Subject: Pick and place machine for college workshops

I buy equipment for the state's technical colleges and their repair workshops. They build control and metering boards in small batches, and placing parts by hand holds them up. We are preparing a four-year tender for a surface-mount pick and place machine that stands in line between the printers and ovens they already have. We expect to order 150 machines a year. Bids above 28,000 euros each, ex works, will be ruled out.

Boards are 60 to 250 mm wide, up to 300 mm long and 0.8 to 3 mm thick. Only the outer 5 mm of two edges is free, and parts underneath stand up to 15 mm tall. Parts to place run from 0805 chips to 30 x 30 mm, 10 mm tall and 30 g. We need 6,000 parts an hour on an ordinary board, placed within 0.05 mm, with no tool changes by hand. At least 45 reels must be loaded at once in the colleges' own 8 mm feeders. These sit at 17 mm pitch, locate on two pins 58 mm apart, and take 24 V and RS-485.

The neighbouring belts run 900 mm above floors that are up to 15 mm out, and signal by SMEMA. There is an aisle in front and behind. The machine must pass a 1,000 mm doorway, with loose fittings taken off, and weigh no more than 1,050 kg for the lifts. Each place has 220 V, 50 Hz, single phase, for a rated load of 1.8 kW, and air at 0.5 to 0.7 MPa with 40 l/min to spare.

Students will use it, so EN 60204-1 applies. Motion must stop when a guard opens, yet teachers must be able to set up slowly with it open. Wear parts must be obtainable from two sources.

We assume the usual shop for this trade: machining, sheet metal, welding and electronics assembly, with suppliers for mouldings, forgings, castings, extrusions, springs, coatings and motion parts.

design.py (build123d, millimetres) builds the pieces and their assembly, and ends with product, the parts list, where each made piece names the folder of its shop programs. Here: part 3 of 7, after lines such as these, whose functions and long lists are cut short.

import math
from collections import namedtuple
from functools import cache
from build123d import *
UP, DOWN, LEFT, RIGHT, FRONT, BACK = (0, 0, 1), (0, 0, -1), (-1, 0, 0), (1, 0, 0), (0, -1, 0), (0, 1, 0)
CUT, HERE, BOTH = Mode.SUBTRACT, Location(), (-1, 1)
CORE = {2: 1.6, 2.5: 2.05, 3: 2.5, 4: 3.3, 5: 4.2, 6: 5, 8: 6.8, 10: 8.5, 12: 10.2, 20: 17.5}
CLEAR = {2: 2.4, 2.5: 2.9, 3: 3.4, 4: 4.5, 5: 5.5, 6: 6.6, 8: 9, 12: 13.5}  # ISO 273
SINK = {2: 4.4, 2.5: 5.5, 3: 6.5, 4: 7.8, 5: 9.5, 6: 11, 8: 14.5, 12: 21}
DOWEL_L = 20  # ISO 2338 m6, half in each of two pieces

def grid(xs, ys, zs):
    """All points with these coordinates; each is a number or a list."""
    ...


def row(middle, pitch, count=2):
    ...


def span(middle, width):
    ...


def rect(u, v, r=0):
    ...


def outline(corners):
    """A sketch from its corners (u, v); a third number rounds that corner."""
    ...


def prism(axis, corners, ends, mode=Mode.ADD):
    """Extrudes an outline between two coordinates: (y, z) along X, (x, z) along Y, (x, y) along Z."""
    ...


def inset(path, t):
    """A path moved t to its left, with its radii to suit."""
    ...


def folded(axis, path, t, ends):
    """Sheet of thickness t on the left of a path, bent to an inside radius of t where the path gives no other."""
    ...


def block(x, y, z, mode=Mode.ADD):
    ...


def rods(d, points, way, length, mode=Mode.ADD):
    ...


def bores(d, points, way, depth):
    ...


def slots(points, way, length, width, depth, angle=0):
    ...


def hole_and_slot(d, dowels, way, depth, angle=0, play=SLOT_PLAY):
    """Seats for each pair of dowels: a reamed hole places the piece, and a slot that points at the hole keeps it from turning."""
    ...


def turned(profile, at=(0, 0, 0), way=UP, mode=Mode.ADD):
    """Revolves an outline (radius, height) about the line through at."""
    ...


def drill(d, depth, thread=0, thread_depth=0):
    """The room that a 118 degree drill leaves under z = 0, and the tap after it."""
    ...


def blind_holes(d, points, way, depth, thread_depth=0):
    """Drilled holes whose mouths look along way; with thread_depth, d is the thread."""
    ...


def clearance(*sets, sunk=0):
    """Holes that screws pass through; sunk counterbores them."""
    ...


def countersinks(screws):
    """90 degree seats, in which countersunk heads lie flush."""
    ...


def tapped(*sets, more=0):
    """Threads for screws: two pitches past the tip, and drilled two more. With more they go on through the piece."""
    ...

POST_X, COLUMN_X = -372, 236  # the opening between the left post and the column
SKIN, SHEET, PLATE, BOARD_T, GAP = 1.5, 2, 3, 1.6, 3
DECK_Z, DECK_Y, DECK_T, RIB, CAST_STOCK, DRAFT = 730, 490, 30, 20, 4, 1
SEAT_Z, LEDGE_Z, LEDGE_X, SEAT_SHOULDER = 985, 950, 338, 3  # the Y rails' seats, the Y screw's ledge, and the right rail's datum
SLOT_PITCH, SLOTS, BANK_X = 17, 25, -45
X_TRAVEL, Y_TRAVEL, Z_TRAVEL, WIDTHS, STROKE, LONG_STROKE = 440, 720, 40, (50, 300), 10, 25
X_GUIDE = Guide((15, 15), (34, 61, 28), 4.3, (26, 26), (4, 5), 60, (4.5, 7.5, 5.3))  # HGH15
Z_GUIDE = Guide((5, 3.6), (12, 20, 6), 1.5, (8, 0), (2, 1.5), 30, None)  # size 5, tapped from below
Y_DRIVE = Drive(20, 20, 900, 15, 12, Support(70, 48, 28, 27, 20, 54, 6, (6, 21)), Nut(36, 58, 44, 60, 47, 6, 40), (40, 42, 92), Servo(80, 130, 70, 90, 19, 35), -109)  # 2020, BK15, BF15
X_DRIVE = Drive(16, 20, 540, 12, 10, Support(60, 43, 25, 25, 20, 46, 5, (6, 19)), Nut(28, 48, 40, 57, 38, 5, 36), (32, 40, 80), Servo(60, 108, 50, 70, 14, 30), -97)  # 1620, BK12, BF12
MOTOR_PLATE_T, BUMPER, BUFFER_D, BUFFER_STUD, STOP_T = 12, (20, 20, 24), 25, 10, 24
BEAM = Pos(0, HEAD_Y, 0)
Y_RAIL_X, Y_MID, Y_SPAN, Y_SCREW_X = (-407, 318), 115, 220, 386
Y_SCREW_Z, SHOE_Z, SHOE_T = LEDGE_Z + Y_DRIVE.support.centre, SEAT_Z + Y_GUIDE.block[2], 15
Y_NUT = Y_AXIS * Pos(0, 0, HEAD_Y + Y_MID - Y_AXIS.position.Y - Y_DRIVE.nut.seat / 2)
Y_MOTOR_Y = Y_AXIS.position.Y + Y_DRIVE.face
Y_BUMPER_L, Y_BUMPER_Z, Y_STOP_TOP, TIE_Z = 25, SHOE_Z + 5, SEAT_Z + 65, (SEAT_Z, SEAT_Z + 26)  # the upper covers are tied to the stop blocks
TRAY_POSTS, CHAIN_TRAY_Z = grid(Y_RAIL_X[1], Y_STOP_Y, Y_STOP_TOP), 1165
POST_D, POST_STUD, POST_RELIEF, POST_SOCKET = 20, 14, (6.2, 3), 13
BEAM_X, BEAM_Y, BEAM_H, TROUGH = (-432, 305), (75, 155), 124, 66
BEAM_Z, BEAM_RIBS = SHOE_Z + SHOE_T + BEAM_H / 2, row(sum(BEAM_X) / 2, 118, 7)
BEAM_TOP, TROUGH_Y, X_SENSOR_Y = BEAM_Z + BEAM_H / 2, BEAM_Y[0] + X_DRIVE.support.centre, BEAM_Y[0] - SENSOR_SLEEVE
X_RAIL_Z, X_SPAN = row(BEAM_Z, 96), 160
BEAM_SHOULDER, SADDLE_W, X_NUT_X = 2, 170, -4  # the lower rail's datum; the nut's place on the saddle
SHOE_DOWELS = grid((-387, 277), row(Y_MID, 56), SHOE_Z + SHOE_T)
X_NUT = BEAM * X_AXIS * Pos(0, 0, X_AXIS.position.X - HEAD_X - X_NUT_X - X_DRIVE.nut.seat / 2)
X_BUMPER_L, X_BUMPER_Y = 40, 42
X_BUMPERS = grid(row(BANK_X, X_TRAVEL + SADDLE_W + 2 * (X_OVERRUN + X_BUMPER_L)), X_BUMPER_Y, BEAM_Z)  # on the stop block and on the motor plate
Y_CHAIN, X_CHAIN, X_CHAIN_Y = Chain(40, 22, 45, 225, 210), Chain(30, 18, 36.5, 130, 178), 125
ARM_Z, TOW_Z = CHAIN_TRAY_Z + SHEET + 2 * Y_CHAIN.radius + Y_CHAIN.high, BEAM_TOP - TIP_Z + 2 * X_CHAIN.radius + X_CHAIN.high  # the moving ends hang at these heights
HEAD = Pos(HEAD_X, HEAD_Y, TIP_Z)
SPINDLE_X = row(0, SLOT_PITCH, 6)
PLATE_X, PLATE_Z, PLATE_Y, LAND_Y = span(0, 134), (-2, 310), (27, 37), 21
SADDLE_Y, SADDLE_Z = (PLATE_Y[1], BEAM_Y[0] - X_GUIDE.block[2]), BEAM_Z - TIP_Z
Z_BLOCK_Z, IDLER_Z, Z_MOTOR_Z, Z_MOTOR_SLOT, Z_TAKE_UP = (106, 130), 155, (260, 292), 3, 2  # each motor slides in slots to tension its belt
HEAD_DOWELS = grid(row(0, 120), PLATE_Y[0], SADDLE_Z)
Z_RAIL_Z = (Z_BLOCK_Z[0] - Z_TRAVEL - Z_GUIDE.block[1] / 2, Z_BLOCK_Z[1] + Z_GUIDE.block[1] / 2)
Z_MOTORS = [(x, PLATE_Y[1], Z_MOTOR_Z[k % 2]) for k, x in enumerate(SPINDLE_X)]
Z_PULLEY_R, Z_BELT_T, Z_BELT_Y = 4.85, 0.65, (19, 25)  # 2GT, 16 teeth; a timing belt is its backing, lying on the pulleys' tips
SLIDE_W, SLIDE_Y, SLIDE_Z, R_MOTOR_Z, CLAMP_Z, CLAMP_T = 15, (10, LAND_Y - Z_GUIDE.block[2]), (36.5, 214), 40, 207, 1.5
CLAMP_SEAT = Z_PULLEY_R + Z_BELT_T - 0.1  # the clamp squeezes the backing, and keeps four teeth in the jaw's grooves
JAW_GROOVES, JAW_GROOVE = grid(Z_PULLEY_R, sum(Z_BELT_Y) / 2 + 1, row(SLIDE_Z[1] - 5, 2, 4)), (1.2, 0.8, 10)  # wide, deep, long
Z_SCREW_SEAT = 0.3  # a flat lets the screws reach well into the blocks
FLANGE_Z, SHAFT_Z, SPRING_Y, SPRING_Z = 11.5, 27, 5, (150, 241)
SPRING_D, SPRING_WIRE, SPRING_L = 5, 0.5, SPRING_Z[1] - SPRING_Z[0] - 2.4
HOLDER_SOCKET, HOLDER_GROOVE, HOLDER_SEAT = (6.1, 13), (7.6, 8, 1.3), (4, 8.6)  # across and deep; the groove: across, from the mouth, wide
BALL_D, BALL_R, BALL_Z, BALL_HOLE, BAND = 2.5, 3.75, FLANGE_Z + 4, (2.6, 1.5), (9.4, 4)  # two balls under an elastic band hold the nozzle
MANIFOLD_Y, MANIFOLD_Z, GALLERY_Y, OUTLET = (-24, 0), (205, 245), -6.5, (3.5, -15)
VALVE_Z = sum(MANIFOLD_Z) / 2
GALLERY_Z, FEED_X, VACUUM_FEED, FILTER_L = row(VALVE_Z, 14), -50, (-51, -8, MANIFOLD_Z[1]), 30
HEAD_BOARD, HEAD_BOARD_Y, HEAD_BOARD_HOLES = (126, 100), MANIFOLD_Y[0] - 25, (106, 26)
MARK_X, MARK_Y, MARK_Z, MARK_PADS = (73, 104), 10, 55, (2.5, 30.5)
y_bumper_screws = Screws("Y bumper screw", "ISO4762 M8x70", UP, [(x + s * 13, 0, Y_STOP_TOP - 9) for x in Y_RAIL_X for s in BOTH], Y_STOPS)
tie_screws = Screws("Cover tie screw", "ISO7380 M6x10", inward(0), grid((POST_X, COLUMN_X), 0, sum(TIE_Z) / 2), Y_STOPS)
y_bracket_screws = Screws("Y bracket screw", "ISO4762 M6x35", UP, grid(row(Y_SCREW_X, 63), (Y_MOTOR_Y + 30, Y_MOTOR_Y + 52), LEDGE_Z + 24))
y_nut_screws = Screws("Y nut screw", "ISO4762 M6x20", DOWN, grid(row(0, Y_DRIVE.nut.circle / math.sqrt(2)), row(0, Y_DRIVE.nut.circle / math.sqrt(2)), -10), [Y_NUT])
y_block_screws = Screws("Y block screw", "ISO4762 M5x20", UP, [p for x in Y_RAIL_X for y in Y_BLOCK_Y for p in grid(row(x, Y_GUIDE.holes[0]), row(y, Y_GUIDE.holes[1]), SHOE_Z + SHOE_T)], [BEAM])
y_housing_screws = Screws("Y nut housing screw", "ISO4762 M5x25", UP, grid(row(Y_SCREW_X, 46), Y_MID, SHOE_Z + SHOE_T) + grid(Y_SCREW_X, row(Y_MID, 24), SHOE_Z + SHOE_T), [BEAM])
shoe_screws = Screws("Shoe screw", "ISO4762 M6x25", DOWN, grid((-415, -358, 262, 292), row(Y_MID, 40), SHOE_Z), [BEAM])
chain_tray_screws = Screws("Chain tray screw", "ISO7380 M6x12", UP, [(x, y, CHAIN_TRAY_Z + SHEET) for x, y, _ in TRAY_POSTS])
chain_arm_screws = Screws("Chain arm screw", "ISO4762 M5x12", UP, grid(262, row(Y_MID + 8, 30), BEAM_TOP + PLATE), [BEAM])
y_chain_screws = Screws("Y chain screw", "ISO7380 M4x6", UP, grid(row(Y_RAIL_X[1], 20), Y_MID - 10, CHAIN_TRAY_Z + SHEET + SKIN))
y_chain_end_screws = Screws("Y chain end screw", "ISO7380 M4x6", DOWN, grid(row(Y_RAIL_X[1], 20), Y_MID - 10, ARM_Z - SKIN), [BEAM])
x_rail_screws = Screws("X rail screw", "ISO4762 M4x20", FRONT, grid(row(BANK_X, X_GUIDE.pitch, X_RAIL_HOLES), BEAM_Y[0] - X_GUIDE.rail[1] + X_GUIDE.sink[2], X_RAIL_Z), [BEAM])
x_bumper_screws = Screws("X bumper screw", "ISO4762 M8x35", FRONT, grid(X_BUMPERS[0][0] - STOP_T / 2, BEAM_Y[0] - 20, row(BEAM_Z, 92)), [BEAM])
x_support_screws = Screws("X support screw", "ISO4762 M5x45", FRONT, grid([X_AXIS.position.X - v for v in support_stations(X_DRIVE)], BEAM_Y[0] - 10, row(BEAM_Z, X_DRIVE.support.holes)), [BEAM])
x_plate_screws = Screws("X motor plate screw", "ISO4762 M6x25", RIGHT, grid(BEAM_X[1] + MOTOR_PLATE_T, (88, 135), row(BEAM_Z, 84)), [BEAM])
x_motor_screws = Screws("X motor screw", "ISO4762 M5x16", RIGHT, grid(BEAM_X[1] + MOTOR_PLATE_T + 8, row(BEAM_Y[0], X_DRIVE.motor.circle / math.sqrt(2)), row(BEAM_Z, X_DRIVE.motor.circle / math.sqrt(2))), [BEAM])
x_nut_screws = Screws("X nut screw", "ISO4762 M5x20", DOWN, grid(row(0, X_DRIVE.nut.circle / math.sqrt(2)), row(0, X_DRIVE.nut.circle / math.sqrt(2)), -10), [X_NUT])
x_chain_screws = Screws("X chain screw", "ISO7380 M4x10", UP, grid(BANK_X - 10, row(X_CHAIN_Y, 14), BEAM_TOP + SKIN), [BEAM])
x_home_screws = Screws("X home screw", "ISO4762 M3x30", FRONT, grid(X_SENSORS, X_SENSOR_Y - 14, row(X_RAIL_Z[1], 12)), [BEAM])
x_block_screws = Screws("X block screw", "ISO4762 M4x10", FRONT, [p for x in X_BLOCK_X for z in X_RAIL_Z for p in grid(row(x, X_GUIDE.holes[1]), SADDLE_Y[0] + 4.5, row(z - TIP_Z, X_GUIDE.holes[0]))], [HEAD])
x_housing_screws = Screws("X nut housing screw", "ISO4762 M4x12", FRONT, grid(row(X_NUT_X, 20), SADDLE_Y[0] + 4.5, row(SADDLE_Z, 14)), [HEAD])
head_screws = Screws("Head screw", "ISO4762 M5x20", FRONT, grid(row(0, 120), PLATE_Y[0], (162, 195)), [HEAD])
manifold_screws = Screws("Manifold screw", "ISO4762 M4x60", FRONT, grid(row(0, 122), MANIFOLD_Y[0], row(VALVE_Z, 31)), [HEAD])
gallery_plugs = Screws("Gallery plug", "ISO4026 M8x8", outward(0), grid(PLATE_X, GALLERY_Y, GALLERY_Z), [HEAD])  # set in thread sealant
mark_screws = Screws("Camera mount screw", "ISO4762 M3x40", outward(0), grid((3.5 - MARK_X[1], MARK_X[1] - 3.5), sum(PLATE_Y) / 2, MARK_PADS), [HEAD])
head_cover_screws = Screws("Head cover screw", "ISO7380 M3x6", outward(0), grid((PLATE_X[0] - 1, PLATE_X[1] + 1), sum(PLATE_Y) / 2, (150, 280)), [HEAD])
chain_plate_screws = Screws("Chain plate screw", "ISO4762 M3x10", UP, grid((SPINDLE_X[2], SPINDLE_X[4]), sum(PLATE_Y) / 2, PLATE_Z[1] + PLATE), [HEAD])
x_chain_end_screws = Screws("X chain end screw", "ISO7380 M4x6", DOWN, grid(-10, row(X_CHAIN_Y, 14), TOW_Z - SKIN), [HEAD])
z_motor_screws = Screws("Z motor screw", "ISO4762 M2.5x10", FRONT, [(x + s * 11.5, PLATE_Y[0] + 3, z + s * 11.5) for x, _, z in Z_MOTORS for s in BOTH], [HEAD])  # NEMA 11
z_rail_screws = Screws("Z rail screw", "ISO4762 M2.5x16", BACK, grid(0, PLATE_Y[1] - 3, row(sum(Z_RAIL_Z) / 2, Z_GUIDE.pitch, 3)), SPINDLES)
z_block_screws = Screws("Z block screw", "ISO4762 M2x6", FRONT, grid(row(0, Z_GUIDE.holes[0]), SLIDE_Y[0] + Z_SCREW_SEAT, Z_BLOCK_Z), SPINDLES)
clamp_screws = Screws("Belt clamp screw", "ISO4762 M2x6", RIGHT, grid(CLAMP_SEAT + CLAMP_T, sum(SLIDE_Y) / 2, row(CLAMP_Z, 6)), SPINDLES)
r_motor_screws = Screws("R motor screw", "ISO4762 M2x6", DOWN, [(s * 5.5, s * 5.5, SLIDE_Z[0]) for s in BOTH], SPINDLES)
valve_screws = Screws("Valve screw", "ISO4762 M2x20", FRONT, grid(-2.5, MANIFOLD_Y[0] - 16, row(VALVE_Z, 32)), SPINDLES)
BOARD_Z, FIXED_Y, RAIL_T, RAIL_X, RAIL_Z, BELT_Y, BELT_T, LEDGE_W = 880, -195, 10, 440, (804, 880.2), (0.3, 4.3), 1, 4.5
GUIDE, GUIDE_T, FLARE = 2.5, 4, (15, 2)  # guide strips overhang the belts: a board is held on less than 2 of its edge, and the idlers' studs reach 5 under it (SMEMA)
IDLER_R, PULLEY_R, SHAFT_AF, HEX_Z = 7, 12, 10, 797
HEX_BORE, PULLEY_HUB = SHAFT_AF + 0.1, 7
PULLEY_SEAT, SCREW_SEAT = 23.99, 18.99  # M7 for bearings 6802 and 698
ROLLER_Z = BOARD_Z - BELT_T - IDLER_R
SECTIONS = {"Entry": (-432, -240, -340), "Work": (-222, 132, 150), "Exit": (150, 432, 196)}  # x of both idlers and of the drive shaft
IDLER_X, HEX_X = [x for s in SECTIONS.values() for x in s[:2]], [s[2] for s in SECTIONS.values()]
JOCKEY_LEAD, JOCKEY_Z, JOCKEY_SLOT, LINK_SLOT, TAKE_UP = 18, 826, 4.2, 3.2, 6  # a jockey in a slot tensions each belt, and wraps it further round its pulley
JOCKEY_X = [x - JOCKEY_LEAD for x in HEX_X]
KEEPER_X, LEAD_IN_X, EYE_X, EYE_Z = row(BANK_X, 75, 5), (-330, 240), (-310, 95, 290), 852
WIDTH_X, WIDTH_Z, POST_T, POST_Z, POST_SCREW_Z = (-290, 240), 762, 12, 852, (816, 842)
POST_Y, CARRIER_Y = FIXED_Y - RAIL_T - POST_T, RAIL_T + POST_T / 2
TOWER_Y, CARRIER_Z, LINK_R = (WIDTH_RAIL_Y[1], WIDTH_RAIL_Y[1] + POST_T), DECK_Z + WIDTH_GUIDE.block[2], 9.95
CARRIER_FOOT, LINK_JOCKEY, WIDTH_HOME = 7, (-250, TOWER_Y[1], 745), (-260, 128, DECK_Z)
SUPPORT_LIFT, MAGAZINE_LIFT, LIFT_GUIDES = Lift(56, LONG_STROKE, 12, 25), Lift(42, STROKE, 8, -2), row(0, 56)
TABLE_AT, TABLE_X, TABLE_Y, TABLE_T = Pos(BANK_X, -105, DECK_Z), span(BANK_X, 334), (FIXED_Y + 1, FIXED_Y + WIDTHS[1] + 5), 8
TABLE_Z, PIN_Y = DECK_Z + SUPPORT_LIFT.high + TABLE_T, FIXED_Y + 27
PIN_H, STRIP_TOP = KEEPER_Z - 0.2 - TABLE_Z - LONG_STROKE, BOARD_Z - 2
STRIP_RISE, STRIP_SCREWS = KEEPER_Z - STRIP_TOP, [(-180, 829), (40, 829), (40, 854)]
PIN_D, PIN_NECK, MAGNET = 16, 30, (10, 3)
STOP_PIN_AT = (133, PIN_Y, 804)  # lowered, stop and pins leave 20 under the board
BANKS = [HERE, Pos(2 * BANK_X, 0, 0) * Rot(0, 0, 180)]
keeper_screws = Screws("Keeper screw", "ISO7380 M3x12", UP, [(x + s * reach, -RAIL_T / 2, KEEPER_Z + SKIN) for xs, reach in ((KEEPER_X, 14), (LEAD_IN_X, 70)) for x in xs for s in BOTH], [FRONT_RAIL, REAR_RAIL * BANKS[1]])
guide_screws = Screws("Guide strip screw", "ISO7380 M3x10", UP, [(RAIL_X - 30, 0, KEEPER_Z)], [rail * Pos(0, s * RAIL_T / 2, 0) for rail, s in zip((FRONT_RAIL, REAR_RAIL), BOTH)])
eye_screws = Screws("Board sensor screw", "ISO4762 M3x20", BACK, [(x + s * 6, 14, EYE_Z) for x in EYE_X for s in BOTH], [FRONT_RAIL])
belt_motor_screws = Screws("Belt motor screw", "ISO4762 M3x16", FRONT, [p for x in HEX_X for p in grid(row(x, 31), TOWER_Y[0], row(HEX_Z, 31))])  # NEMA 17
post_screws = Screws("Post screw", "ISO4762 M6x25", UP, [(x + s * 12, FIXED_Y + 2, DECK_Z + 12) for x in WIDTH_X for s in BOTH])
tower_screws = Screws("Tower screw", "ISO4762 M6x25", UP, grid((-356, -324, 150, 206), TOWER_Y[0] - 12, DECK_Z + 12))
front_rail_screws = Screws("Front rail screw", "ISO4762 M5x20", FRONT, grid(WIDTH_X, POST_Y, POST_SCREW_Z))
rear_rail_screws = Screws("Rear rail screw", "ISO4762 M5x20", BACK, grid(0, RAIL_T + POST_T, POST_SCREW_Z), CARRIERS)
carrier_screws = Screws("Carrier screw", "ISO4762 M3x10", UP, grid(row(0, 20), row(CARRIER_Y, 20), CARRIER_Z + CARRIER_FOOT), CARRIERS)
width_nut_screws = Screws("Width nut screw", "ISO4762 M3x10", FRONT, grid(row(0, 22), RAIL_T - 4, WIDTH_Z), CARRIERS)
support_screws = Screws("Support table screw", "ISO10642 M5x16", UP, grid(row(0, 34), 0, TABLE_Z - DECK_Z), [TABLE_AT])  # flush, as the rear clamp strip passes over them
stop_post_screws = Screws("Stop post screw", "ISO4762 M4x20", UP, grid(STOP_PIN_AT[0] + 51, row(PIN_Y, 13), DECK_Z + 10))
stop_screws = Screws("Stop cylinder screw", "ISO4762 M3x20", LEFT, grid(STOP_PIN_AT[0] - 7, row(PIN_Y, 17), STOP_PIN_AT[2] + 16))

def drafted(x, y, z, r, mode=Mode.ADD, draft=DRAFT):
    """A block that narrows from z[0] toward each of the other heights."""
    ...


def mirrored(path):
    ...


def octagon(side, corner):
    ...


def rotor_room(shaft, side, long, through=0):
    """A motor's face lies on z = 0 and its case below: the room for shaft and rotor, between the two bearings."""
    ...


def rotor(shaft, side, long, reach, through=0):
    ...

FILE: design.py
def make_chain(chain):
    """A cable carrier along X: the bend's middle is over the origin, the fixed run lies on z = 0.

    Its links hang on the inner band alone; they butt in the straight runs and gape in the bend."""
    r, half, pitch = chain.radius, chain.high / 2, 20
    straight = [Pos(x, 0, half) for x in range(10, chain.fixed - 30, pitch)] + [Pos(x, 0, 2 * r + half) * Rot(0, 180, 0) for x in range(10, chain.moving - 30, pitch)]
    bent = [Pos(0, 0, r + half) * Rot(0, angle, 0) * Pos(0, 0, -r) for angle in range(15, 180, 30)]
    with BuildPart() as links_and_ends:
        for wall, mode in ((0, Mode.ADD), (SKIN, CUT)):
            low, high = wall, 2 * (r + half) - wall
            path = [(chain.moving, high), (wall - r - half, high, r + half - wall - 0.01), (wall - r - half, low, r + half - wall - 0.01), (chain.fixed, low)]
            prism("Y", path + inset(path, chain.high - 2 * wall)[::-1], span(0, chain.wide - 2 * wall), mode)
        for slits, gape in ((straight, 0.3), (bent, 0.3 + chain.high * math.tan(math.radians(15)))):
            side = [(gape, -half - SKIN), (0.3, half - SKIN - 0.1)]
            slit = extrude(Plane.XZ * outline(side + mirrored(side)), chain.wide, both=True, mode=Mode.PRIVATE)
            add([place * slit for place in slits], mode=CUT)
        for end, z, way in ((chain.fixed, 0, UP), (chain.moving, 2 * (r + half), DOWN)):
            block((end - 20, end), span(0, chain.wide - 6), (z + way[2] * SKIN, z + way[2] * chain.high), CUT)
            bores(CLEAR[4], grid(end - 10, row(0, 20 if chain.wide > 30 else 14), z), way, SHEET)
    return links_and_ends.part


def loop(wheels, grow):
    """The outline round wheels (u, v, radius) that are listed anticlockwise; one that runs on the belt's back has a negative radius."""
    normals = [math.atan2(b[1] - a[1], b[0] - a[0]) - math.acos((a[2] - b[2]) / math.dist(a[:2], b[:2])) for a, b in zip(wheels, wheels[1:] + wheels[:1])]

    def on(wheel, angle):
        return wheel[0] + (wheel[2] + grow) * math.cos(angle), wheel[1] + (wheel[2] + grow) * math.sin(angle)

    with BuildSketch() as sketch:
        with BuildLine():
            for k, wheel in enumerate(wheels):
                before, after = normals[k - 1], normals[k]
                wrap = (after - before) % math.copysign(math.tau, wheel[2])
                ThreePointArc(on(wheel, before), on(wheel, before + wrap / 2), on(wheel, after))
                Line(on(wheel, after), on(wheels[(k + 1) % len(wheels)], after))
        make_face()
    return sketch.sketch


def make_belt(wheels, thick, y):
    with BuildPart() as belt:
        extrude(Plane.XZ.offset(-y[0]) * loop(wheels, thick), y[1] - y[0], dir=BACK)
        extrude(Plane.XZ.offset(-y[0]) * loop(wheels, 0), y[1] - y[0], dir=BACK, mode=CUT)
    return belt.part


def make_ring(bore, outside, wide):
    with BuildPart() as ring:
        turned(rect((bore / 2, outside / 2), (0, wide)))
    return ring.part


def make_spacer(length):
    """A hexagon spacer, M3 male and female."""
    with BuildPart() as spacer:
        with BuildSketch():
            RegularPolygon(2.75, 6, major_radius=False)
        extrude(amount=length)
        rods(3, [(0, 0, 0)], DOWN, 5)
        bores(3, [(0, 0, length)], DOWN, 5)
    return spacer.part


# ---------------------------------------------------------------- gantry


def make_y_motor_bracket():
    x, z, motor = Y_SCREW_X, Y_SCREW_Z, Y_DRIVE.motor
    with BuildPart() as bracket:
        prism("Y", rect(span(x, 84), span(z, 84), 5), (Y_MOTOR_Y, Y_MOTOR_Y + MOTOR_PLATE_T))
        for s in BOTH:
            prism("Y", rect(sorted((x + s * 24, x + s * 39)), (LEDGE_Z, LEDGE_Z + 24), 1), (Y_MOTOR_Y + MOTOR_PLATE_T, Y_MOTOR_Y + 60))
        bores(motor.pilot, [(x, Y_MOTOR_Y, z)], BACK, 4)
        bores(44, [(x, Y_MOTOR_Y, z)], BACK, MOTOR_PLATE_T)
        bores(6, grid(row(x, motor.circle / math.sqrt(2)), Y_MOTOR_Y, row(z, motor.circle / math.sqrt(2))), BACK, MOTOR_PLATE_T)
        clearance(y_bracket_screws)
    return bracket.part


def nut_housing(drive, screws, below, above):
    """In the nut's frame; the face at +Y goes to what the nut drives."""
    prism("Z", rect(span(0, drive.nut.flange), (-below, above), 3), (0, drive.nut.seat))
    bores(drive.nut.d, [(0, 0, 0)], UP, drive.nut.seat)
    tapped(screws)


def make_y_nut_housing():
    with BuildPart() as housing:
        nut_housing(Y_DRIVE, y_nut_screws, 24, SHOE_Z - Y_SCREW_Z)
        with Locations(Y_NUT.inverse() * BEAM):
            tapped(y_housing_screws)
    return housing.part


def make_x_nut_housing():
    with BuildPart() as housing:
        nut_housing(X_DRIVE, x_nut_screws, 20, BEAM_Y[0] - SADDLE_Y[1])
        with Locations(X_NUT.inverse() * HEAD):
            tapped(x_housing_screws)
    return housing.part


def shoe_holes():
    clearance(y_block_screws, y_housing_screws, shoe_screws)
    hole_and_slot(10, SHOE_DOWELS, DOWN, SHOE_T, 90)


def make_left_shoe():
    """A shoe lies on two Y blocks and carries one end of the beam."""
    (front, back), (x0, x1) = span(Y_MID, Y_SPAN), span(Y_RAIL_X[0], 50)
    with BuildPart() as shoe:
        prism("Z", [(x0, front, 5), (x1, front, 5), (x1, BEAM_Y[0] + 2, 9), (-342, BEAM_Y[0] + 2, 5), (-342, BEAM_Y[1], 5), (x1, BEAM_Y[1], 9), (x1, back, 5), (x0, back, 5)], (SHOE_Z, SHOE_Z + SHOE_T))
        shoe_holes()
    return shoe.part


def make_right_shoe():
    (front, back), (x0, x1) = span(Y_MID, Y_SPAN), span(Y_RAIL_X[1], 50)
    with BuildPart() as shoe:
        prism("Z", [(x0, front, 5), (x1, front, 5), (Y_SCREW_X + 32, Y_MID - 25, 9), (Y_SCREW_X + 32, Y_MID + 25, 9), (x1, back, 5), (x0, back, 5), (x0, BEAM_Y[1], 9),
                    (248, BEAM_Y[1], 5), (248, BEAM_Y[0] + 2, 5), (x0, BEAM_Y[0] + 2, 9)], (SHOE_Z, SHOE_Z + SHOE_T))
        shoe_holes()
    return shoe.part


def beam_pockets():
    """The pockets between the ribs, open to the back."""
    with BuildPart() as pockets:
        for x0, x1 in zip(BEAM_RIBS, BEAM_RIBS[1:]):
            drafted((x0 + 5, x1 - 5), span(0, BEAM_H - 28), (0, BEAM_Y[1] - TROUGH_Y - 12), 14, draft=2)
        fillet(pockets.edges().group_by(Axis.Z)[-1], 5)
    return Plane((0, BEAM_Y[1], BEAM_Z), x_dir=RIGHT, z_dir=FRONT).location * pockets.part


def make_beam():
    with BuildPart() as beam:
        block(BEAM_X, BEAM_Y, span(BEAM_Z, BEAM_H))
        block(BEAM_X, (BEAM_Y[0] - BEAM_SHOULDER, BEAM_Y[0]), (BEAM_Z - BEAM_H / 2, X_RAIL_Z[0] - X_GUIDE.rail[0] / 2))
        block(BEAM_X, (BEAM_Y[0], TROUGH_Y), span(BEAM_Z, TROUGH), CUT)
        add(beam_pockets(), mode=CUT)
        tapped(x_rail_screws, x_bumper_screws, x_home_screws, x_chain_screws)
        tapped(x_plate_screws, shoe_screws, chain_arm_screws)
        tapped(x_support_screws, more=4)
        blind_holes(10, SHOE_DOWELS, DOWN, DOWEL_L / 2 + 0.5)
    return beam.part


def y_stop(corners, x):
    """Stands across the end of a Y rail's seat, and carries a bumper."""
    prism("Y", corners, span(0, STOP_T))
    bores(6, [(x, -STOP_T / 2, Y_BUMPER_Z)], BACK, STOP_T)
    clearance(y_bumper_screws, sunk=9)
    tapped(tie_screws)


def make_left_stop():
    with BuildPart() as stop:
        y_stop(rect((Y_RAIL_X[0] - 24, POST_X - SHEET), (SEAT_Z, Y_STOP_TOP)), Y_RAIL_X[0])
    return stop.part


def make_right_stop():
    (x0, x1), tie = span(Y_RAIL_X[1], 48), COLUMN_X + SHEET
    with BuildPart() as stop:
        y_stop([(tie, SEAT_Z), (x1, SEAT_Z), (x1, Y_STOP_TOP), (x0, Y_STOP_TOP), (x0, TIE_Z[1], 7), (tie, TIE_Z[1])], Y_RAIL_X[1])
        blind_holes(8, [(Y_RAIL_X[1], 0, Y_STOP_TOP)], UP, POST_STUD + 6, POST_STUD + 3)
    return stop.part


def make_x_stop():
    """Bridges the beam's trough at its left end."""
    face, seat = X_BUMPERS[0][0], BEAM_Y[0]
    half = [(55, seat), (55, seat - 20, 2), (30, seat - 20, 7), (16, X_BUMPER_Y - 14, 4)]
    with BuildPart() as stop:
        prism("X", [(y, BEAM_Z + v, *r) for v, y, *r in half + mirrored(half)], (face - STOP_T, face))
        bores(6, X_BUMPERS[:1], LEFT, STOP_T)
        clearance(x_bumper_screws)
    return stop.part


def make_x_motor_plate():
    x, motor = BEAM_X[1] + MOTOR_PLATE_T, X_DRIVE.motor
    with BuildPart() as plate:
        prism("X", rect((X_BUMPER_Y - 14, BEAM_Y[1] - 6), span(BEAM_Z, 108), 6), (BEAM_X[1], x))
        bores(6, X_BUMPERS[1:], RIGHT, MOTOR_PLATE_T)
        bores(motor.pilot, [(x, BEAM_Y[0], BEAM_Z)], LEFT, 4)
        bores(36, [(x, BEAM_Y[0], BEAM_Z)], LEFT, MOTOR_PLATE_T)
        tapped(x_motor_screws, more=4)
        clearance(x_plate_screws)
    return plate.part


def make_tray_post():
    r, high, (neck, relief) = POST_D / 2, CHAIN_TRAY_Z - Y_STOP_TOP, POST_RELIEF
    with BuildPart() as post:
        turned([(0, -POST_STUD), (3.2, -POST_STUD), (4, 0.8 - POST_STUD), (4, -relief), (neck / 2, -relief), (neck / 2, 0), (r - 0.5, 0), (r, 0.5), (r, high - 0.5), (r - 0.5, high), (0, high)])
        blind_holes(6, [(0, 0, high)], UP, POST_SOCKET + 3, POST_SOCKET)
    return post.part


def make_chain_tray():
    x0, x1 = span(Y_RAIL_X[1], Y_CHAIN.wide + 10)
    with BuildPart() as tray:
        folded("Y", [(x0, CHAIN_TRAY_Z + 22), (x0, CHAIN_TRAY_Z), (x1, CHAIN_TRAY_Z), (x1, CHAIN_TRAY_Z + 22)], SHEET, (TRAY_POSTS[0][1] - 15, TRAY_POSTS[1][1] + 15))
        clearance(chain_tray_screws)
        tapped(y_chain_screws)
    return tray.part


def make_chain_arm():
    """Stands on the beam and tows the Y chain."""
    with BuildPart() as arm:
        folded("Y", [(248, BEAM_TOP), (285, BEAM_TOP), (285, ARM_Z), (Y_RAIL_X[1] + 22, ARM_Z)], PLATE, (Y_MID - 20, Y_MID + 36))
        clearance(chain_arm_screws)
        tapped(y_chain_end_screws)
    return arm.part


# ---------------------------------------------------------------- head


def make_saddle():
    with BuildPart() as saddle:
        prism("Y", rect(span(0, SADDLE_W), span(SADDLE_Z, 134), 4), SADDLE_Y)
        clearance(x_block_screws, x_housing_screws, sunk=4.5)
        tapped(head_screws)
        bores(6, HEAD_DOWELS, BACK, DOWEL_L)
    return saddle.part

def make_head_plate():
    (low, high), seats = Z_RAIL_Z, [place.position for place in z_motor_screws.places]
    with BuildPart() as plate:
        prism("Y", rect(PLATE_X, PLATE_Z, 2), PLATE_Y)
        block(PLATE_X, (LAND_Y, PLATE_Y[0]), (low - 6, high + 6))
        for ridge in ((low - 6, low), (high, high + 6)):  # the Z blocks' end stops
            block(PLATE_X, (LAND_Y - 3.5, LAND_Y), ridge)
        for x in row(0, SLOT_PITCH, 7):  # each Z rail lies between two of these lands
            block(span(x, SLOT_PITCH - Z_GUIDE.rail[0] - 0.04), (LAND_Y - 1, LAND_Y), (low + 6, high - 6))
        slots(Z_MOTORS, FRONT, 22.2 + Z_TAKE_UP, 22.2, 10, 90)
        slots(seats, BACK, Z_MOTOR_SLOT + Z_TAKE_UP, Z_MOTOR_SLOT, 7, 90)
        slots(seats, FRONT, SINK[2.5] + Z_TAKE_UP, SINK[2.5], 3, 90)
        clearance(head_screws)
        hole_and_slot(6, HEAD_DOWELS, BACK, DOWEL_L)
        tapped(manifold_screws, mark_screws, head_cover_screws, chain_plate_screws)
        with Locations(*grid(SPINDLE_X, 0, 0)):
            clearance(z_rail_screws, sunk=3)
            bores(3, [(0, PLATE_Y[0], IDLER_Z)], BACK, 10)
    return plate.part


def make_slide():
    (front, back), (foot, top), (groove, deep, long) = SLIDE_Y, SLIDE_Z, JAW_GROOVE
    with BuildPart() as slide:
        prism("X", [(-8, foot), (back, foot), (back, top), (front, top), (front, R_MOTOR_Z, 2), (-8, R_MOTOR_Z)], span(0, SLIDE_W))
        block((-SLIDE_W / 2, -Z_GUIDE.block[0] / 2), (back, back + 1.5), (Z_BLOCK_Z[0] - 8, Z_BLOCK_Z[1] + 8))  # the blocks' datum
        block((CLAMP_SEAT, SLIDE_W), SLIDE_Y, (CLAMP_Z - 7, top), CUT)
        prism("X", [(back, top), (back, top - 12), (back + 2, top - 10), (Z_BELT_Y[1] + 1, top - 10), (Z_BELT_Y[1] + 1, top)], (-3, Z_PULLEY_R))  # the belt's jaw
        slots(JAW_GROOVES, LEFT, long, groove, deep)
        bores(8.1, [(0, 0, foot)], UP, R_MOTOR_Z - foot)
        bores(3, [(0, front, SPRING_Z[0])], BACK, back - front)
        block(span(0, SLIDE_W), (front, front + Z_SCREW_SEAT), (Z_BLOCK_Z[0] - 6, Z_BLOCK_Z[1] + 6), CUT)
        clearance(z_block_screws, r_motor_screws)
        tapped(clamp_screws)
    return slide.part


def make_belt_clamp():
    with BuildPart() as clamp:
        prism("X", rect((SLIDE_Y[0] - 1, Z_BELT_Y[1] + 1), span(CLAMP_Z, 13), 1), (CLAMP_SEAT, CLAMP_SEAT + CLAMP_T))
        clearance(clamp_screws)
    return clamp.part


def make_z_pulley():
    """On the motor's shaft: z counts from the motor's face."""
    low, high = (PLATE_Y[1] - y for y in Z_BELT_Y[::-1])
    with BuildPart() as pulley:
        turned([(2.5, 3.5), (6.5, 3.5), (6.5, low - 0.3), (Z_PULLEY_R, low - 0.3), (Z_PULLEY_R, high + 0.3), (6.5, high + 0.3), (6.5, high + 1.3), (2.5, high + 1.3)])
        bores(3, [(0, 0, 7)], BACK, 7)
    return pulley.part


def make_idler_stud(thread, reach, head, shank=6):
    """An idler on a ball bearing: the stud, screwed into z = 0."""
    with BuildPart() as stud:
        turned([(0, -shank), (thread / 2, -shank), (thread / 2, 0), (thread / 2 + 1.2, 0), (thread / 2 + 1.2, 0.35), (thread / 2, 0.35), (thread / 2, reach + 0.03), (thread / 2 + 1.2, reach + 0.03), (thread / 2 + 1.2, reach + head), (0, reach + head)])
    return stud.part


def make_z_idler():
    low, high = (PLATE_Y[0] - y for y in Z_BELT_Y[::-1])
    with BuildPart() as idler:
        turned([(1.53, 0.4), (6.5, 0.4), (6.5, low - 0.3), (Z_PULLEY_R, low - 0.3), (Z_PULLEY_R, high + 0.3), (6.5, high + 0.3), (6.5, high + 1.3), (1.53, high + 1.3)])
    return idler.part


def make_z_belt(motor_z):
    return make_belt([(0, IDLER_Z, Z_PULLEY_R), (0, motor_z, Z_PULLEY_R)], Z_BELT_T, Z_BELT_Y)


def make_r_motor():
    with BuildPart() as case:
        prism("Z", octagon(16, 1), (-42, 0))
        rods(8, [(0, 0, 0)], UP, 1.5)
        bores(2, grid(row(0, 11), row(0, 11), 0), DOWN, 3.2)
        rotor_room(4, 16, 42, 12)
        bores(6, [(0, 0, -42)], UP, 4.5)  # for the swivel
    return case.part


def make_r_rotor():
    reach = R_MOTOR_Z - SHAFT_Z
    with BuildPart() as shaft:
        rotor(4, 16, 42, reach, 17)
        bores(1.8, [(0, 0, reach)], DOWN, 70)
        block((-2, 2), (1.7, 2), (reach - 7, reach - 1), CUT)  # the flat
    return shaft.part


def make_swivel():
    """Screwed into the R motor's back; the hollow shaft turns in its seal."""
    with BuildPart() as swivel:
        turned([(2.03, -4), (3, -4), (3, 0), (5.5, 0), (5.5, 11), (2, 12), (2, 19), (1.1, 19), (1.1, 6), (2.03, 6)])
    return swivel.part


def make_holder():
    """An O-ring seals the nozzle's shank; two balls, which lie in the points of their holes, catch in its groove."""
    top, (groove, start, width) = SHAFT_Z + 8, HOLDER_GROOVE
    with BuildPart() as holder:
        rods(10, [(0, 0, FLANGE_Z)], UP, top - FLANGE_Z)
        chamfer(holder.edges().filter_by(GeomType.CIRCLE), 0.3)
        bores(HOLDER_SEAT[0] - 0.2, [(0, 0, top)], DOWN, top)
        bores(HOLDER_SEAT[0], [(0, 0, top)], DOWN, HOLDER_SEAT[1])
        bores(HOLDER_SOCKET[0], [(0, 0, FLANGE_Z)], UP, HOLDER_SOCKET[1])
        bores(groove, [(0, 0, FLANGE_Z + start)], UP, width)
        turned(rect((BAND[0] / 2, 6), span(BALL_Z, BAND[1])), mode=CUT)
        for way in (FRONT, BACK):
            blind_holes(BALL_HOLE[0], [(0, BAND[0] / 2 * way[1], BALL_Z)], way, BALL_HOLE[1])
        bores(3, [(0, 0, SHAFT_Z + 4)], FRONT, 5)
    return holder.part


def make_ball():
    with BuildPart() as ball:
        Sphere(BALL_D / 2)
    return ball.part


def make_o_ring():
    with BuildPart() as ring:
        Torus(3.25, 0.5)
    return ring.part


def make_nozzle(bore=0.8):
    """At 80 kPa a bore of 0.8 lifts 4 g, one of 2.4 lifts 36 g, and the cup of 5.6 lifts 200 g."""
    r, groove = bore / 2, [(3, BALL_Z - 1.2), (2.45, BALL_Z - 0.3), (2.45, BALL_Z + 0.3), (3, BALL_Z + 1.2)]
    with BuildPart() as nozzle:
        turned([(r, 0), (r + 0.3, 0), (min(r + 0.7, 3.2), 4), (2.5, 7), (2.5, FLANGE_Z - 1.5), (7, FLANGE_Z - 1.5), (7, FLANGE_Z), (3, FLANGE_Z), *groove, (3, 23), (2.4, 24), (1.2, 24), (1.2, 7), (r, 3)])
    return nozzle.part


def make_spring_post():
    with BuildPart() as post:
        turned([(0, -4), (1.5, -4), (1.5, 0), (2.5, 0), (2.5, 2), (1.2, 2), (1.2, 8), (2, 8), (2, 9), (0, 9)])
    return post.part


def make_z_spring():
    with BuildPart() as spring:
        turned(rect((SPRING_D / 2 - SPRING_WIRE, SPRING_D / 2), (0, SPRING_L)))
    return spring.part


def make_manifold():
    """The upper gallery carries vacuum, the lower one blow-off air; each valve joins one of them to its outlet."""
    (x0, x1), (front, back), (low, high) = PLATE_X, MANIFOLD_Y, MANIFOLD_Z
    with BuildPart() as manifold:
        prism("Z", [(x0, front, 1), (x1, front, 1), (x1, PLATE_Y[0]), (x1 - 12, PLATE_Y[0]), (x1 - 12, back, 6.5), (x0 + 12, back, 6.5), (x0 + 12, PLATE_Y[0]), (x0, PLATE_Y[0])], MANIFOLD_Z)
        bores(CORE[8], grid(x0, GALLERY_Y, GALLERY_Z), RIGHT, x1 - x0)
        tapped(gallery_plugs)
        clearance(manifold_screws)
        blind_holes(3, grid(row(0, HEAD_BOARD_HOLES[0]), front, row(VALVE_Z, HEAD_BOARD_HOLES[1])), FRONT, 7.5, 6)
        blind_holes(5, [(FEED_X, GALLERY_Y, low)], DOWN, 13, 6)
        add(Pos(*VACUUM_FEED) * drill(9, 12, 10, 8), mode=CUT)  # M10 x 1
        with Locations(*grid(SPINDLE_X, 0, 0)):
            bores(CORE[5], [(*OUTLET, low)], UP, high - low)
            bores(5, [(*OUTLET, low), (*OUTLET, high - 6)], UP, 6)
            blind_holes(2.2, grid(-2.5, front, GALLERY_Z), FRONT, GALLERY_Y - front)
            blind_holes(2.2, [(OUTLET[0], front, VALVE_Z)], FRONT, OUTLET[1] - front)
            blind_holes(3, [(0, back, SPRING_Z[1])], BACK, 6, 5)
            tapped(valve_screws)
    return manifold.part


def make_valve():
    y = MANIFOLD_Y[0]
    with BuildPart() as valve:
        prism("Y", rect(span(0, 12), MANIFOLD_Z, 1), (y - 16, y))
        prism("Y", rect(span(0, 10), (MANIFOLD_Z[0] - 28, MANIFOLD_Z[0] + 1), 1), (y - 18, y - 1))  # the coil
        bores(2.2, grid(-2.5, y, GALLERY_Z) + [(OUTLET[0], y, VALVE_Z)], FRONT, 8)
        block((-3.6, 4.6), (y - 10, y - 8), span(VALVE_Z, 16.2), CUT)
        clearance(valve_screws)
    return valve.part


def make_fitting():
    """A push-in fitting, M5 to 4 mm tube."""
    with BuildPart() as fitting:
        turned([(1.2, -4), (2.5, -4), (2.5, 0), (4.5, 0), (4.5, 10), (3.5, 10), (3.5, 12), (2, 12), (2, 3), (1.2, 3)])
    return fitting.part


def make_vacuum_fitting():
    """M10 x 1 to 8 mm tube."""
    with BuildPart() as fitting:
        turned([(3, -6), (5, -6), (5, 0), (7, 0), (7, 17), (6, 17), (6, 20), (4, 20), (4, 4), (3, 4)])
    return fitting.part


def make_vacuum_filter():
    """M5 to 4 mm tube; it keeps paste and dust out of the valve."""
    with BuildPart() as part:
        turned([(1.2, -4), (2.5, -4), (2.5, 0), (5, 0), (5, FILTER_L - 2), (3.5, FILTER_L - 2), (3.5, FILTER_L), (2, FILTER_L), (2, FILTER_L - 9), (1.2, FILTER_L - 9)])
    return part.part


def make_vacuum_sensor():
    with BuildPart() as sensor:
        turned([(1, -4), (2.5, -4), (2.5, 0), (4.5, 0), (4.5, 18), (2, 20), (0, 20), (0, 4), (1, 4)])
    return sensor.part


def make_right_camera_mount():
    x, half = sum(MARK_X) / 2, (MARK_X[1] - MARK_X[0]) / 2
    with BuildPart() as mount:
        prism("X", rect((MARK_Y - half, PLATE_Y[1]), (PLATE_Z[0], MARK_Z), 2), MARK_X)
        for z in MARK_PADS:
            prism("X", rect((PLATE_Y[0], PLATE_Y[1]), span(z, 9), 2), (PLATE_X[1], MARK_X[0]))
        bores(24, [(x, MARK_Y, PLATE_Z[0])], UP, 12)
        bores(18, [(x, MARK_Y, PLATE_Z[0])], UP, MARK_Z - PLATE_Z[0] - 10)
        bores(12, [(x, MARK_Y, MARK_Z)], DOWN, 10)  # S-mount
        bores(3.2, [(x, MARK_Y, PLATE_Z[0] + 9.5)], BACK, PLATE_Y[1] - MARK_Y)  # the ring light's lead
        clearance(mark_screws, sunk=3.5)
    return mount.part


def make_left_camera_mount():
    with BuildPart() as mount:
        add(make_right_camera_mount())
        mirror(about=Plane.YZ, mode=Mode.REPLACE)
    return mount.part


def make_camera(d):
    """A bullet camera; its lens, M12 x 0.5, looks toward -Z."""
    with BuildPart() as camera:
        turned([(0, -15), (4, -15), (4, -17), (5.5, -17), (5.5, -10), (6, -10), (6, 0), (d / 2, 0), (d / 2, 36), (3, 38), (3, 44), (0, 44)])
    return camera.part


def make_head_cover():
    x = PLATE_X[1] + 1
    with BuildPart() as cover:
        folded("Z", [(-x, PLATE_Y[1]), (-x, -76, 12), (x, -76, 12), (x, PLATE_Y[1])], 1, (120, PLATE_Z[1]))
        clearance(head_cover_screws)
    return cover.part


def make_chain_plate():
    with BuildPart() as plate:
        folded("X", [(PLATE_Y[0] - 2, PLATE_Z[1]), (70, PLATE_Z[1]), (70, TOW_Z), (X_CHAIN_Y + 17, TOW_Z)], PLATE, (-22, 34))
        clearance(chain_plate_screws)
        tapped(x_chain_end_screws)
    return plate.part


def bare_board(size, holes, windows=(), window_d=0):
    with BuildPart() as board:
        prism("Z", rect(span(0, size[0]), span(0, size[1]), 4), (0, BOARD_T))
        bores(3.2, holes, UP, BOARD_T)
        if windows:
            bores(window_d, windows, UP, BOARD_T)
    return board.part


def make_head_board():
    return bare_board(HEAD_BOARD, grid(row(0, HEAD_BOARD_HOLES[0]), row(0, HEAD_BOARD_HOLES[1]), 0))


# ---------------------------------------------------------------- conveyor


def conveyor_rail(side):
    """Side is -1 for the front rail and 1 for the rear one: where the plate lies from its inner face."""
    (low, top), out, notch, boss = RAIL_Z, (0, side, 0), TABLE_Z + LONG_STROKE + 3, HEX_Z - 24
    under = [(-RAIL_X, low, 3), (HEX_X[0] - 32, low, 7), (HEX_X[0] - 20, boss, 10), (HEX_X[0] + 14, boss, 10), (HEX_X[0] + 22, low, 7),
             (TABLE_X[0] - 14, low, 7), (TABLE_X[0] - 6, notch, 7), (TABLE_X[1] + 4, notch, 7), (HEX_X[1] - 20, boss, 10), (HEX_X[2] + 14, boss, 10), (HEX_X[2] + 22, low, 7)]
    prism("Y", [*under, (RAIL_X, low, 3), (RAIL_X, top, 1), (-RAIL_X, top, 1)], (0, side * RAIL_T))
    for x0, x1, _ in SECTIONS.values():
        prism("Y", rect((x0 + 17, x1 - 17), (ROLLER_Z, BOARD_Z - BELT_T), 2), (0, -side * LEDGE_W))  # the belt's support strip
    bosses = [(x, -side * LEDGE_W, z) for x, z in STRIP_SCREWS]
    rods(9, bosses, out, LEDGE_W)
    blind_holes(3, bosses, (0, -side, 0), 7.5, 6)
    bores(PULLEY_SEAT, grid(HEX_X, 0, HEX_Z), out, 5)
    bores(21, grid(HEX_X, 0, HEX_Z), out, RAIL_T)
    bores(4, grid(IDLER_X, 0, ROLLER_Z), out, RAIL_T)
    slots(grid(JOCKEY_X, 0, JOCKEY_Z), out, JOCKEY_SLOT + TAKE_UP, JOCKEY_SLOT, RAIL_T, 90)
    bores(5, grid(WIDTH_X, 0, POST_SCREW_Z), out, RAIL_T)
    with Locations((0, side * RAIL_T / 2, 0)):
        tapped(guide_screws)


def make_front_rail():
    with BuildPart() as rail:
        conveyor_rail(-1)
        tapped(keeper_screws)
        tapped(eye_screws, more=4)
    return rail.part


def make_rear_rail():
    with BuildPart() as rail:
        conveyor_rail(1)
        with Locations(BANKS[1]):
            tapped(keeper_screws)
    return rail.part


def make_guide_strip():
    """Flares at both ends to take in a board that comes a little aside. The rear one lies turned over."""
    half = [(RAIL_X, -RAIL_T), (RAIL_X, GUIDE - FLARE[1]), (RAIL_X - FLARE[0], GUIDE)]
    with BuildPart() as strip:
        prism("Z", half + mirrored(half), span(0, GUIDE_T))
        bores(CLEAR[3], grid([place.position.X for place in keeper_screws.places + guide_screws.places], -RAIL_T / 2, -GUIDE_T / 2), UP, GUIDE_T)
    return strip.part


def make_clamp_strip():
    """Hangs on three shoulder screws beside the work belt, until the table lifts it and the board's edge."""
    with BuildPart() as strip:
        prism("Y", rect(TABLE_X, (STRIP_TOP - PIN_H, STRIP_TOP), 1), span(0, SKIN))
        slots([(x, -SKIN / 2, z - 3.5) for x, z in STRIP_SCREWS], BACK, 11, 4.2, SKIN, 90)
        prism("Y", rect(span(EYE_X[1], 24), (EYE_Z - 12 - STRIP_RISE, EYE_Z + 13), 2), span(0, SKIN), CUT)  # for the board sensor
    return strip.part


def top_plate(length, holes, lip):
    with BuildPart() as plate:
        prism("Z", rect(span(0, length), (-RAIL_T, lip), 3), (0, SKIN))
        bores(CLEAR[3], grid(row(0, holes), -RAIL_T / 2, 0), UP, SKIN)
    return plate.part


def make_keeper():
    """Reaches 3.5 mm over the board, which the clamp strip presses up against it."""
    return top_plate(44, 28, GUIDE + 3.5)


def make_lead_in():
    return top_plate(200, 140, GUIDE + 1)


def make_belt_idler():
    with BuildPart() as idler:
        turned([(2.03, 0.4), (IDLER_R, 0.4), (IDLER_R, 4.8), (IDLER_R + 0.8, 4.8), (IDLER_R + 0.8, 5.8), (2.03, 5.8)])
    return idler.part


def make_conveyor_belt(section):
    x0, x1, x = SECTIONS[section]
    wheels = [(x, HEX_Z, PULLEY_R), (x1, ROLLER_Z, IDLER_R), (x0, ROLLER_Z, IDLER_R), (x - JOCKEY_LEAD, JOCKEY_Z, -IDLER_R - BELT_T)]
    return make_belt(wheels, BELT_T, span(0, BELT_Y[1] - BELT_Y[0]))


def make_belt_pulley():
    """The journal below z = 0 is pressed into its bearing; the hexagon slides on the shaft."""
    with BuildPart() as pulley:
        turned([(0, -5), (7.2, -5), (7.505, -4.7), (7.505, 0), (8.7, 0), (8.7, 0.4), (PULLEY_R, 0.4), (PULLEY_R, 5), (14, 5), (14, 6), (10, 6), (10, 5.7 + PULLEY_HUB), (9.7, 6 + PULLEY_HUB), (0, 6 + PULLEY_HUB)])
        with BuildSketch(Plane.XY.offset(-5)):
            RegularPolygon(HEX_BORE / 2, 6, major_radius=False)
        extrude(amount=11 + PULLEY_HUB, mode=CUT)
        bores(3, [(0, 0, 9.5)], FRONT, 10)
    return pulley.part


def make_hex_shaft():
    """From the motor's end, at z = 0, to the front rail."""
    with BuildPart() as shaft:
        with BuildSketch():
            RegularPolygon(SHAFT_AF / 2, 6, major_radius=False)
        extrude(amount=TOWER_Y[0] - 1 - FIXED_Y + RAIL_T)
        blind_holes(5, [(0, 0, 0)], DOWN, 13)
        bores(3, [(0, 0, 6)], BACK, SHAFT_AF / 2)
    return shaft.part


def rail_post(x):
    prism("Y", [(x - 30, DECK_Z), (x + 30, DECK_Z), (x + 30, WIDTH_Z + 32, 5), (x + 14, POST_Z, 5), (x - 14, POST_Z, 5), (x - 30, WIDTH_Z + 32, 5)], (POST_Y, POST_Y + POST_T))
    block(span(x, 40), (POST_Y + POST_T, FIXED_Y + 10), (DECK_Z, DECK_Z + 12))
    clearance(front_rail_screws, post_screws)


def make_bearing_post():
    with BuildPart() as post:
        rail_post(WIDTH_X[0])
        bores(SCREW_SEAT, [(WIDTH_X[0], POST_Y + POST_T, WIDTH_Z)], FRONT, 6)
        bores(15, [(WIDTH_X[0], POST_Y, WIDTH_Z)], BACK, POST_T)
    return post.part


def make_motor_post():
    with BuildPart() as post:
        rail_post(WIDTH_X[1])
        bores(38.1, [(WIDTH_X[1], POST_Y, WIDTH_Z)], BACK, POST_T)
        bores(4, grid(row(WIDTH_X[1], 47.1), POST_Y, row(WIDTH_Z, 47.1)), BACK, POST_T)
    return post.part


def tower(corners, foot, screw_x):
    """Carries belt motors and the far end of a width screw."""
    prism("Y", corners, TOWER_Y)
    block(foot, (TOWER_Y[0] - 22, TOWER_Y[0]), (DECK_Z, DECK_Z + 12))
    bores(22, grid(HEX_X, TOWER_Y[0], HEX_Z), BACK, POST_T)
    bores(SCREW_SEAT, [(screw_x, TOWER_Y[0], WIDTH_Z)], BACK, 6)
    bores(15, [(screw_x, TOWER_Y[0], WIDTH_Z)], BACK, POST_T)
    clearance(belt_motor_screws, tower_screws)


def make_left_tower():
    with BuildPart() as part:
        tower([(-366, DECK_Z), (-240, DECK_Z), (-240, WIDTH_Z - 4, 6), (-316, HEX_Z + 24, 6), (-366, HEX_Z + 24, 6)], (-366, -312), WIDTH_X[0])
        slots([LINK_JOCKEY], FRONT, LINK_SLOT + TAKE_UP, LINK_SLOT, POST_T, 90)
    return part.part


def make_right_tower():
    with BuildPart() as part:
        tower([(126, DECK_Z), (258, DECK_Z), (258, WIDTH_Z + 18, 6), (220, HEX_Z + 24, 6), (126, HEX_Z + 24, 6)], (138, 218), WIDTH_X[1])
    return part.part


def make_carrier():
    """Carries the rear rail on a guide block, and the width screw's nut."""
    with BuildPart() as carrier:
        prism("X", rect(span(CARRIER_Y, 42), (CARRIER_Z, CARRIER_Z + CARRIER_FOOT)), span(0, 32))
        prism("X", rect(span(CARRIER_Y, POST_T), (CARRIER_Z + CARRIER_FOOT, POST_Z)), span(0, 32))
        bores(14, [(0, RAIL_T, WIDTH_Z)], BACK, POST_T)
        clearance(carrier_screws, rear_rail_screws)
        tapped(width_nut_screws, more=6)
    return carrier.part


def make_width_motor():
    with BuildPart() as case:
        prism("Z", rect(span(0, 57), span(0, 57), 4), (-5, 0))
        prism("Z", octagon(57, 17), (-52, -5))
        rods(38.06, [(0, 0, 0)], UP, 1.6)
        bores(5.1, grid(row(0, 47.1), row(0, 47.1), 0), DOWN, 5)
        rotor_room(10, 57, 52)
    return case.part


def width_screw(start):
    """Tr10 x 2 along Z from the posts' front face, with a journal and a flat at the far end."""
    shoulder, end = TOWER_Y[0] - POST_Y, TOWER_Y[1] + 18 - POST_Y
    turned([(0, start), (5, start), (5, shoulder), (4, shoulder), (4, end), (0, end)])
    block((-4, 4), (-4, -3.5), (end - 9, end), CUT)


def make_width_rotor():
    with BuildPart() as screw:
        rotor(10, 57, 52, POST_T)
        width_screw(POST_T)
    return screw.part


def make_width_screw():
    with BuildPart() as screw:
        rods(8, [(0, 0, 4)], UP, POST_T - 4)
        width_screw(POST_T)
    return screw.part


def make_width_nut():
    with BuildPart() as nut:
        prism("Z", rect(span(0, 30), span(0, 16), 5), (-4, 0))
        rods(13.96, [(0, 0, 0)], UP, 16)
        bores(10.06, [(0, 0, -4)], UP, 20)
        bores(CLEAR[3], grid(row(0, 22), 0, 0), DOWN, 4)
    return nut.part


def make_link_pulley():
    with BuildPart() as pulley:
        turned([(4, 1), (11.5, 1), (11.5, 2), (LINK_R, 2), (LINK_R, 9), (11.5, 9), (11.5, 10), (8, 10), (8, 18), (4, 18)])
        bores(3, [(0, 0, 14)], FRONT, 8)
    return pulley.part


def make_link_belt():
    wheels = [(WIDTH_X[0], WIDTH_Z, LINK_R), (LINK_JOCKEY[0], LINK_JOCKEY[2], Z_PULLEY_R), (WIDTH_X[1], WIDTH_Z, LINK_R)]
    return make_belt(wheels, Z_BELT_T, (TOWER_Y[1] + 2.2, TOWER_Y[1] + 8.2))


def make_lift_body(lift):
    """A compact cylinder with two guide rods, drawn in."""
    with BuildPart() as body:
        prism("Z", rect(span(0, 100), span(0, 40), 3), (0, lift.high - 12))
        bores(25.06, [(0, 0, 4)], UP, 8 + lift.stroke)
        bores(10.06, [(0, 0, 4)], UP, lift.high)
        bores(lift.guide + 0.06, grid(LIFT_GUIDES, 0, 0), UP, lift.high)
        bores(CLEAR[5], grid(row(0, 86), row(0, 24), 0), UP, lift.high)
        rods(9, grid(row(0, 24), -20, 14), FRONT, 8)  # its two fittings
    return body.part


def make_lift_rod(lift):
    with BuildPart() as rod:
        rods(25, [(0, 0, 4)], UP, 8)
        rods(10, [(0, 0, 4)], UP, lift.high - 10)
        rods(lift.guide, grid(LIFT_GUIDES, 0, -lift.below), UP, lift.high + lift.below - 8)
        prism("Z", rect(span(0, 72), span(0, 36), 3), (lift.high - 10, lift.high))
        bores(5, grid(row(0, 34), 0, lift.high), DOWN, 10)
    return rod.part


def make_pin_body(stroke):
    """A pin cylinder along Z, drawn in."""
    with BuildPart() as body:
        block(span(0, 24), span(0, 14), (0, 22 + stroke))
        bores(10.06, [(0, 0, 5)], UP, 6 + stroke)
        bores(5.06, [(0, 0, 5)], UP, 22 + stroke)
        bores(CLEAR[3], grid(row(0, 17), -7, 16), BACK, 14)
    return body.part


def make_pin_rod(stroke):
    tip = 31 + stroke
    with BuildPart() as rod:
        turned([(0, 5), (5, 5), (5, 11), (2.5, 11), (2.5, tip), (1.5, tip), (1.5, tip - 6), (0, tip - 6)])
    return rod.part


def make_stop_post():
    """Reaches over the work belt's shaft to the stop cylinder."""
    x, y, z = STOP_PIN_AT
    with BuildPart() as post:
        prism("Y", [(x + 27, DECK_Z), (x + 59, DECK_Z), (x + 59, DECK_Z + 10), (x + 39, DECK_Z + 10, 6.5), (x + 39, z + 28, 3), (x + 7, z + 28), (x + 7, z + 6), (x + 27, z + 6, 6.5)], span(y, 24))
        clearance(stop_post_screws)
        tapped(stop_screws)
    return post.part


def make_support_table():
    with BuildPart() as table:
        prism("Z", rect(TABLE_X, TABLE_Y, 4), (TABLE_Z - TABLE_T, TABLE_Z))
        with Locations(TABLE_AT):
            clearance(support_screws)
            countersinks(support_screws)
    return table.part


def make_support_pin():
    with BuildPart() as pin:
        turned([(0, 0), (PIN_D / 2 - 0.3, 0), (PIN_D / 2, 0.3), (PIN_D / 2, PIN_H - PIN_NECK - 4), (4.5, PIN_H - PIN_NECK), (4.5, PIN_H - 8), (1.5, PIN_H), (0, PIN_H)])
        bores(MAGNET[0] + 0.1, [(0, 0, 0)], UP, MAGNET[1])
    return pin.part


def make_magnet():
    with BuildPart() as magnet:
        rods(MAGNET[0], [(0, 0, 0)], UP, MAGNET[1])
    return magnet.part
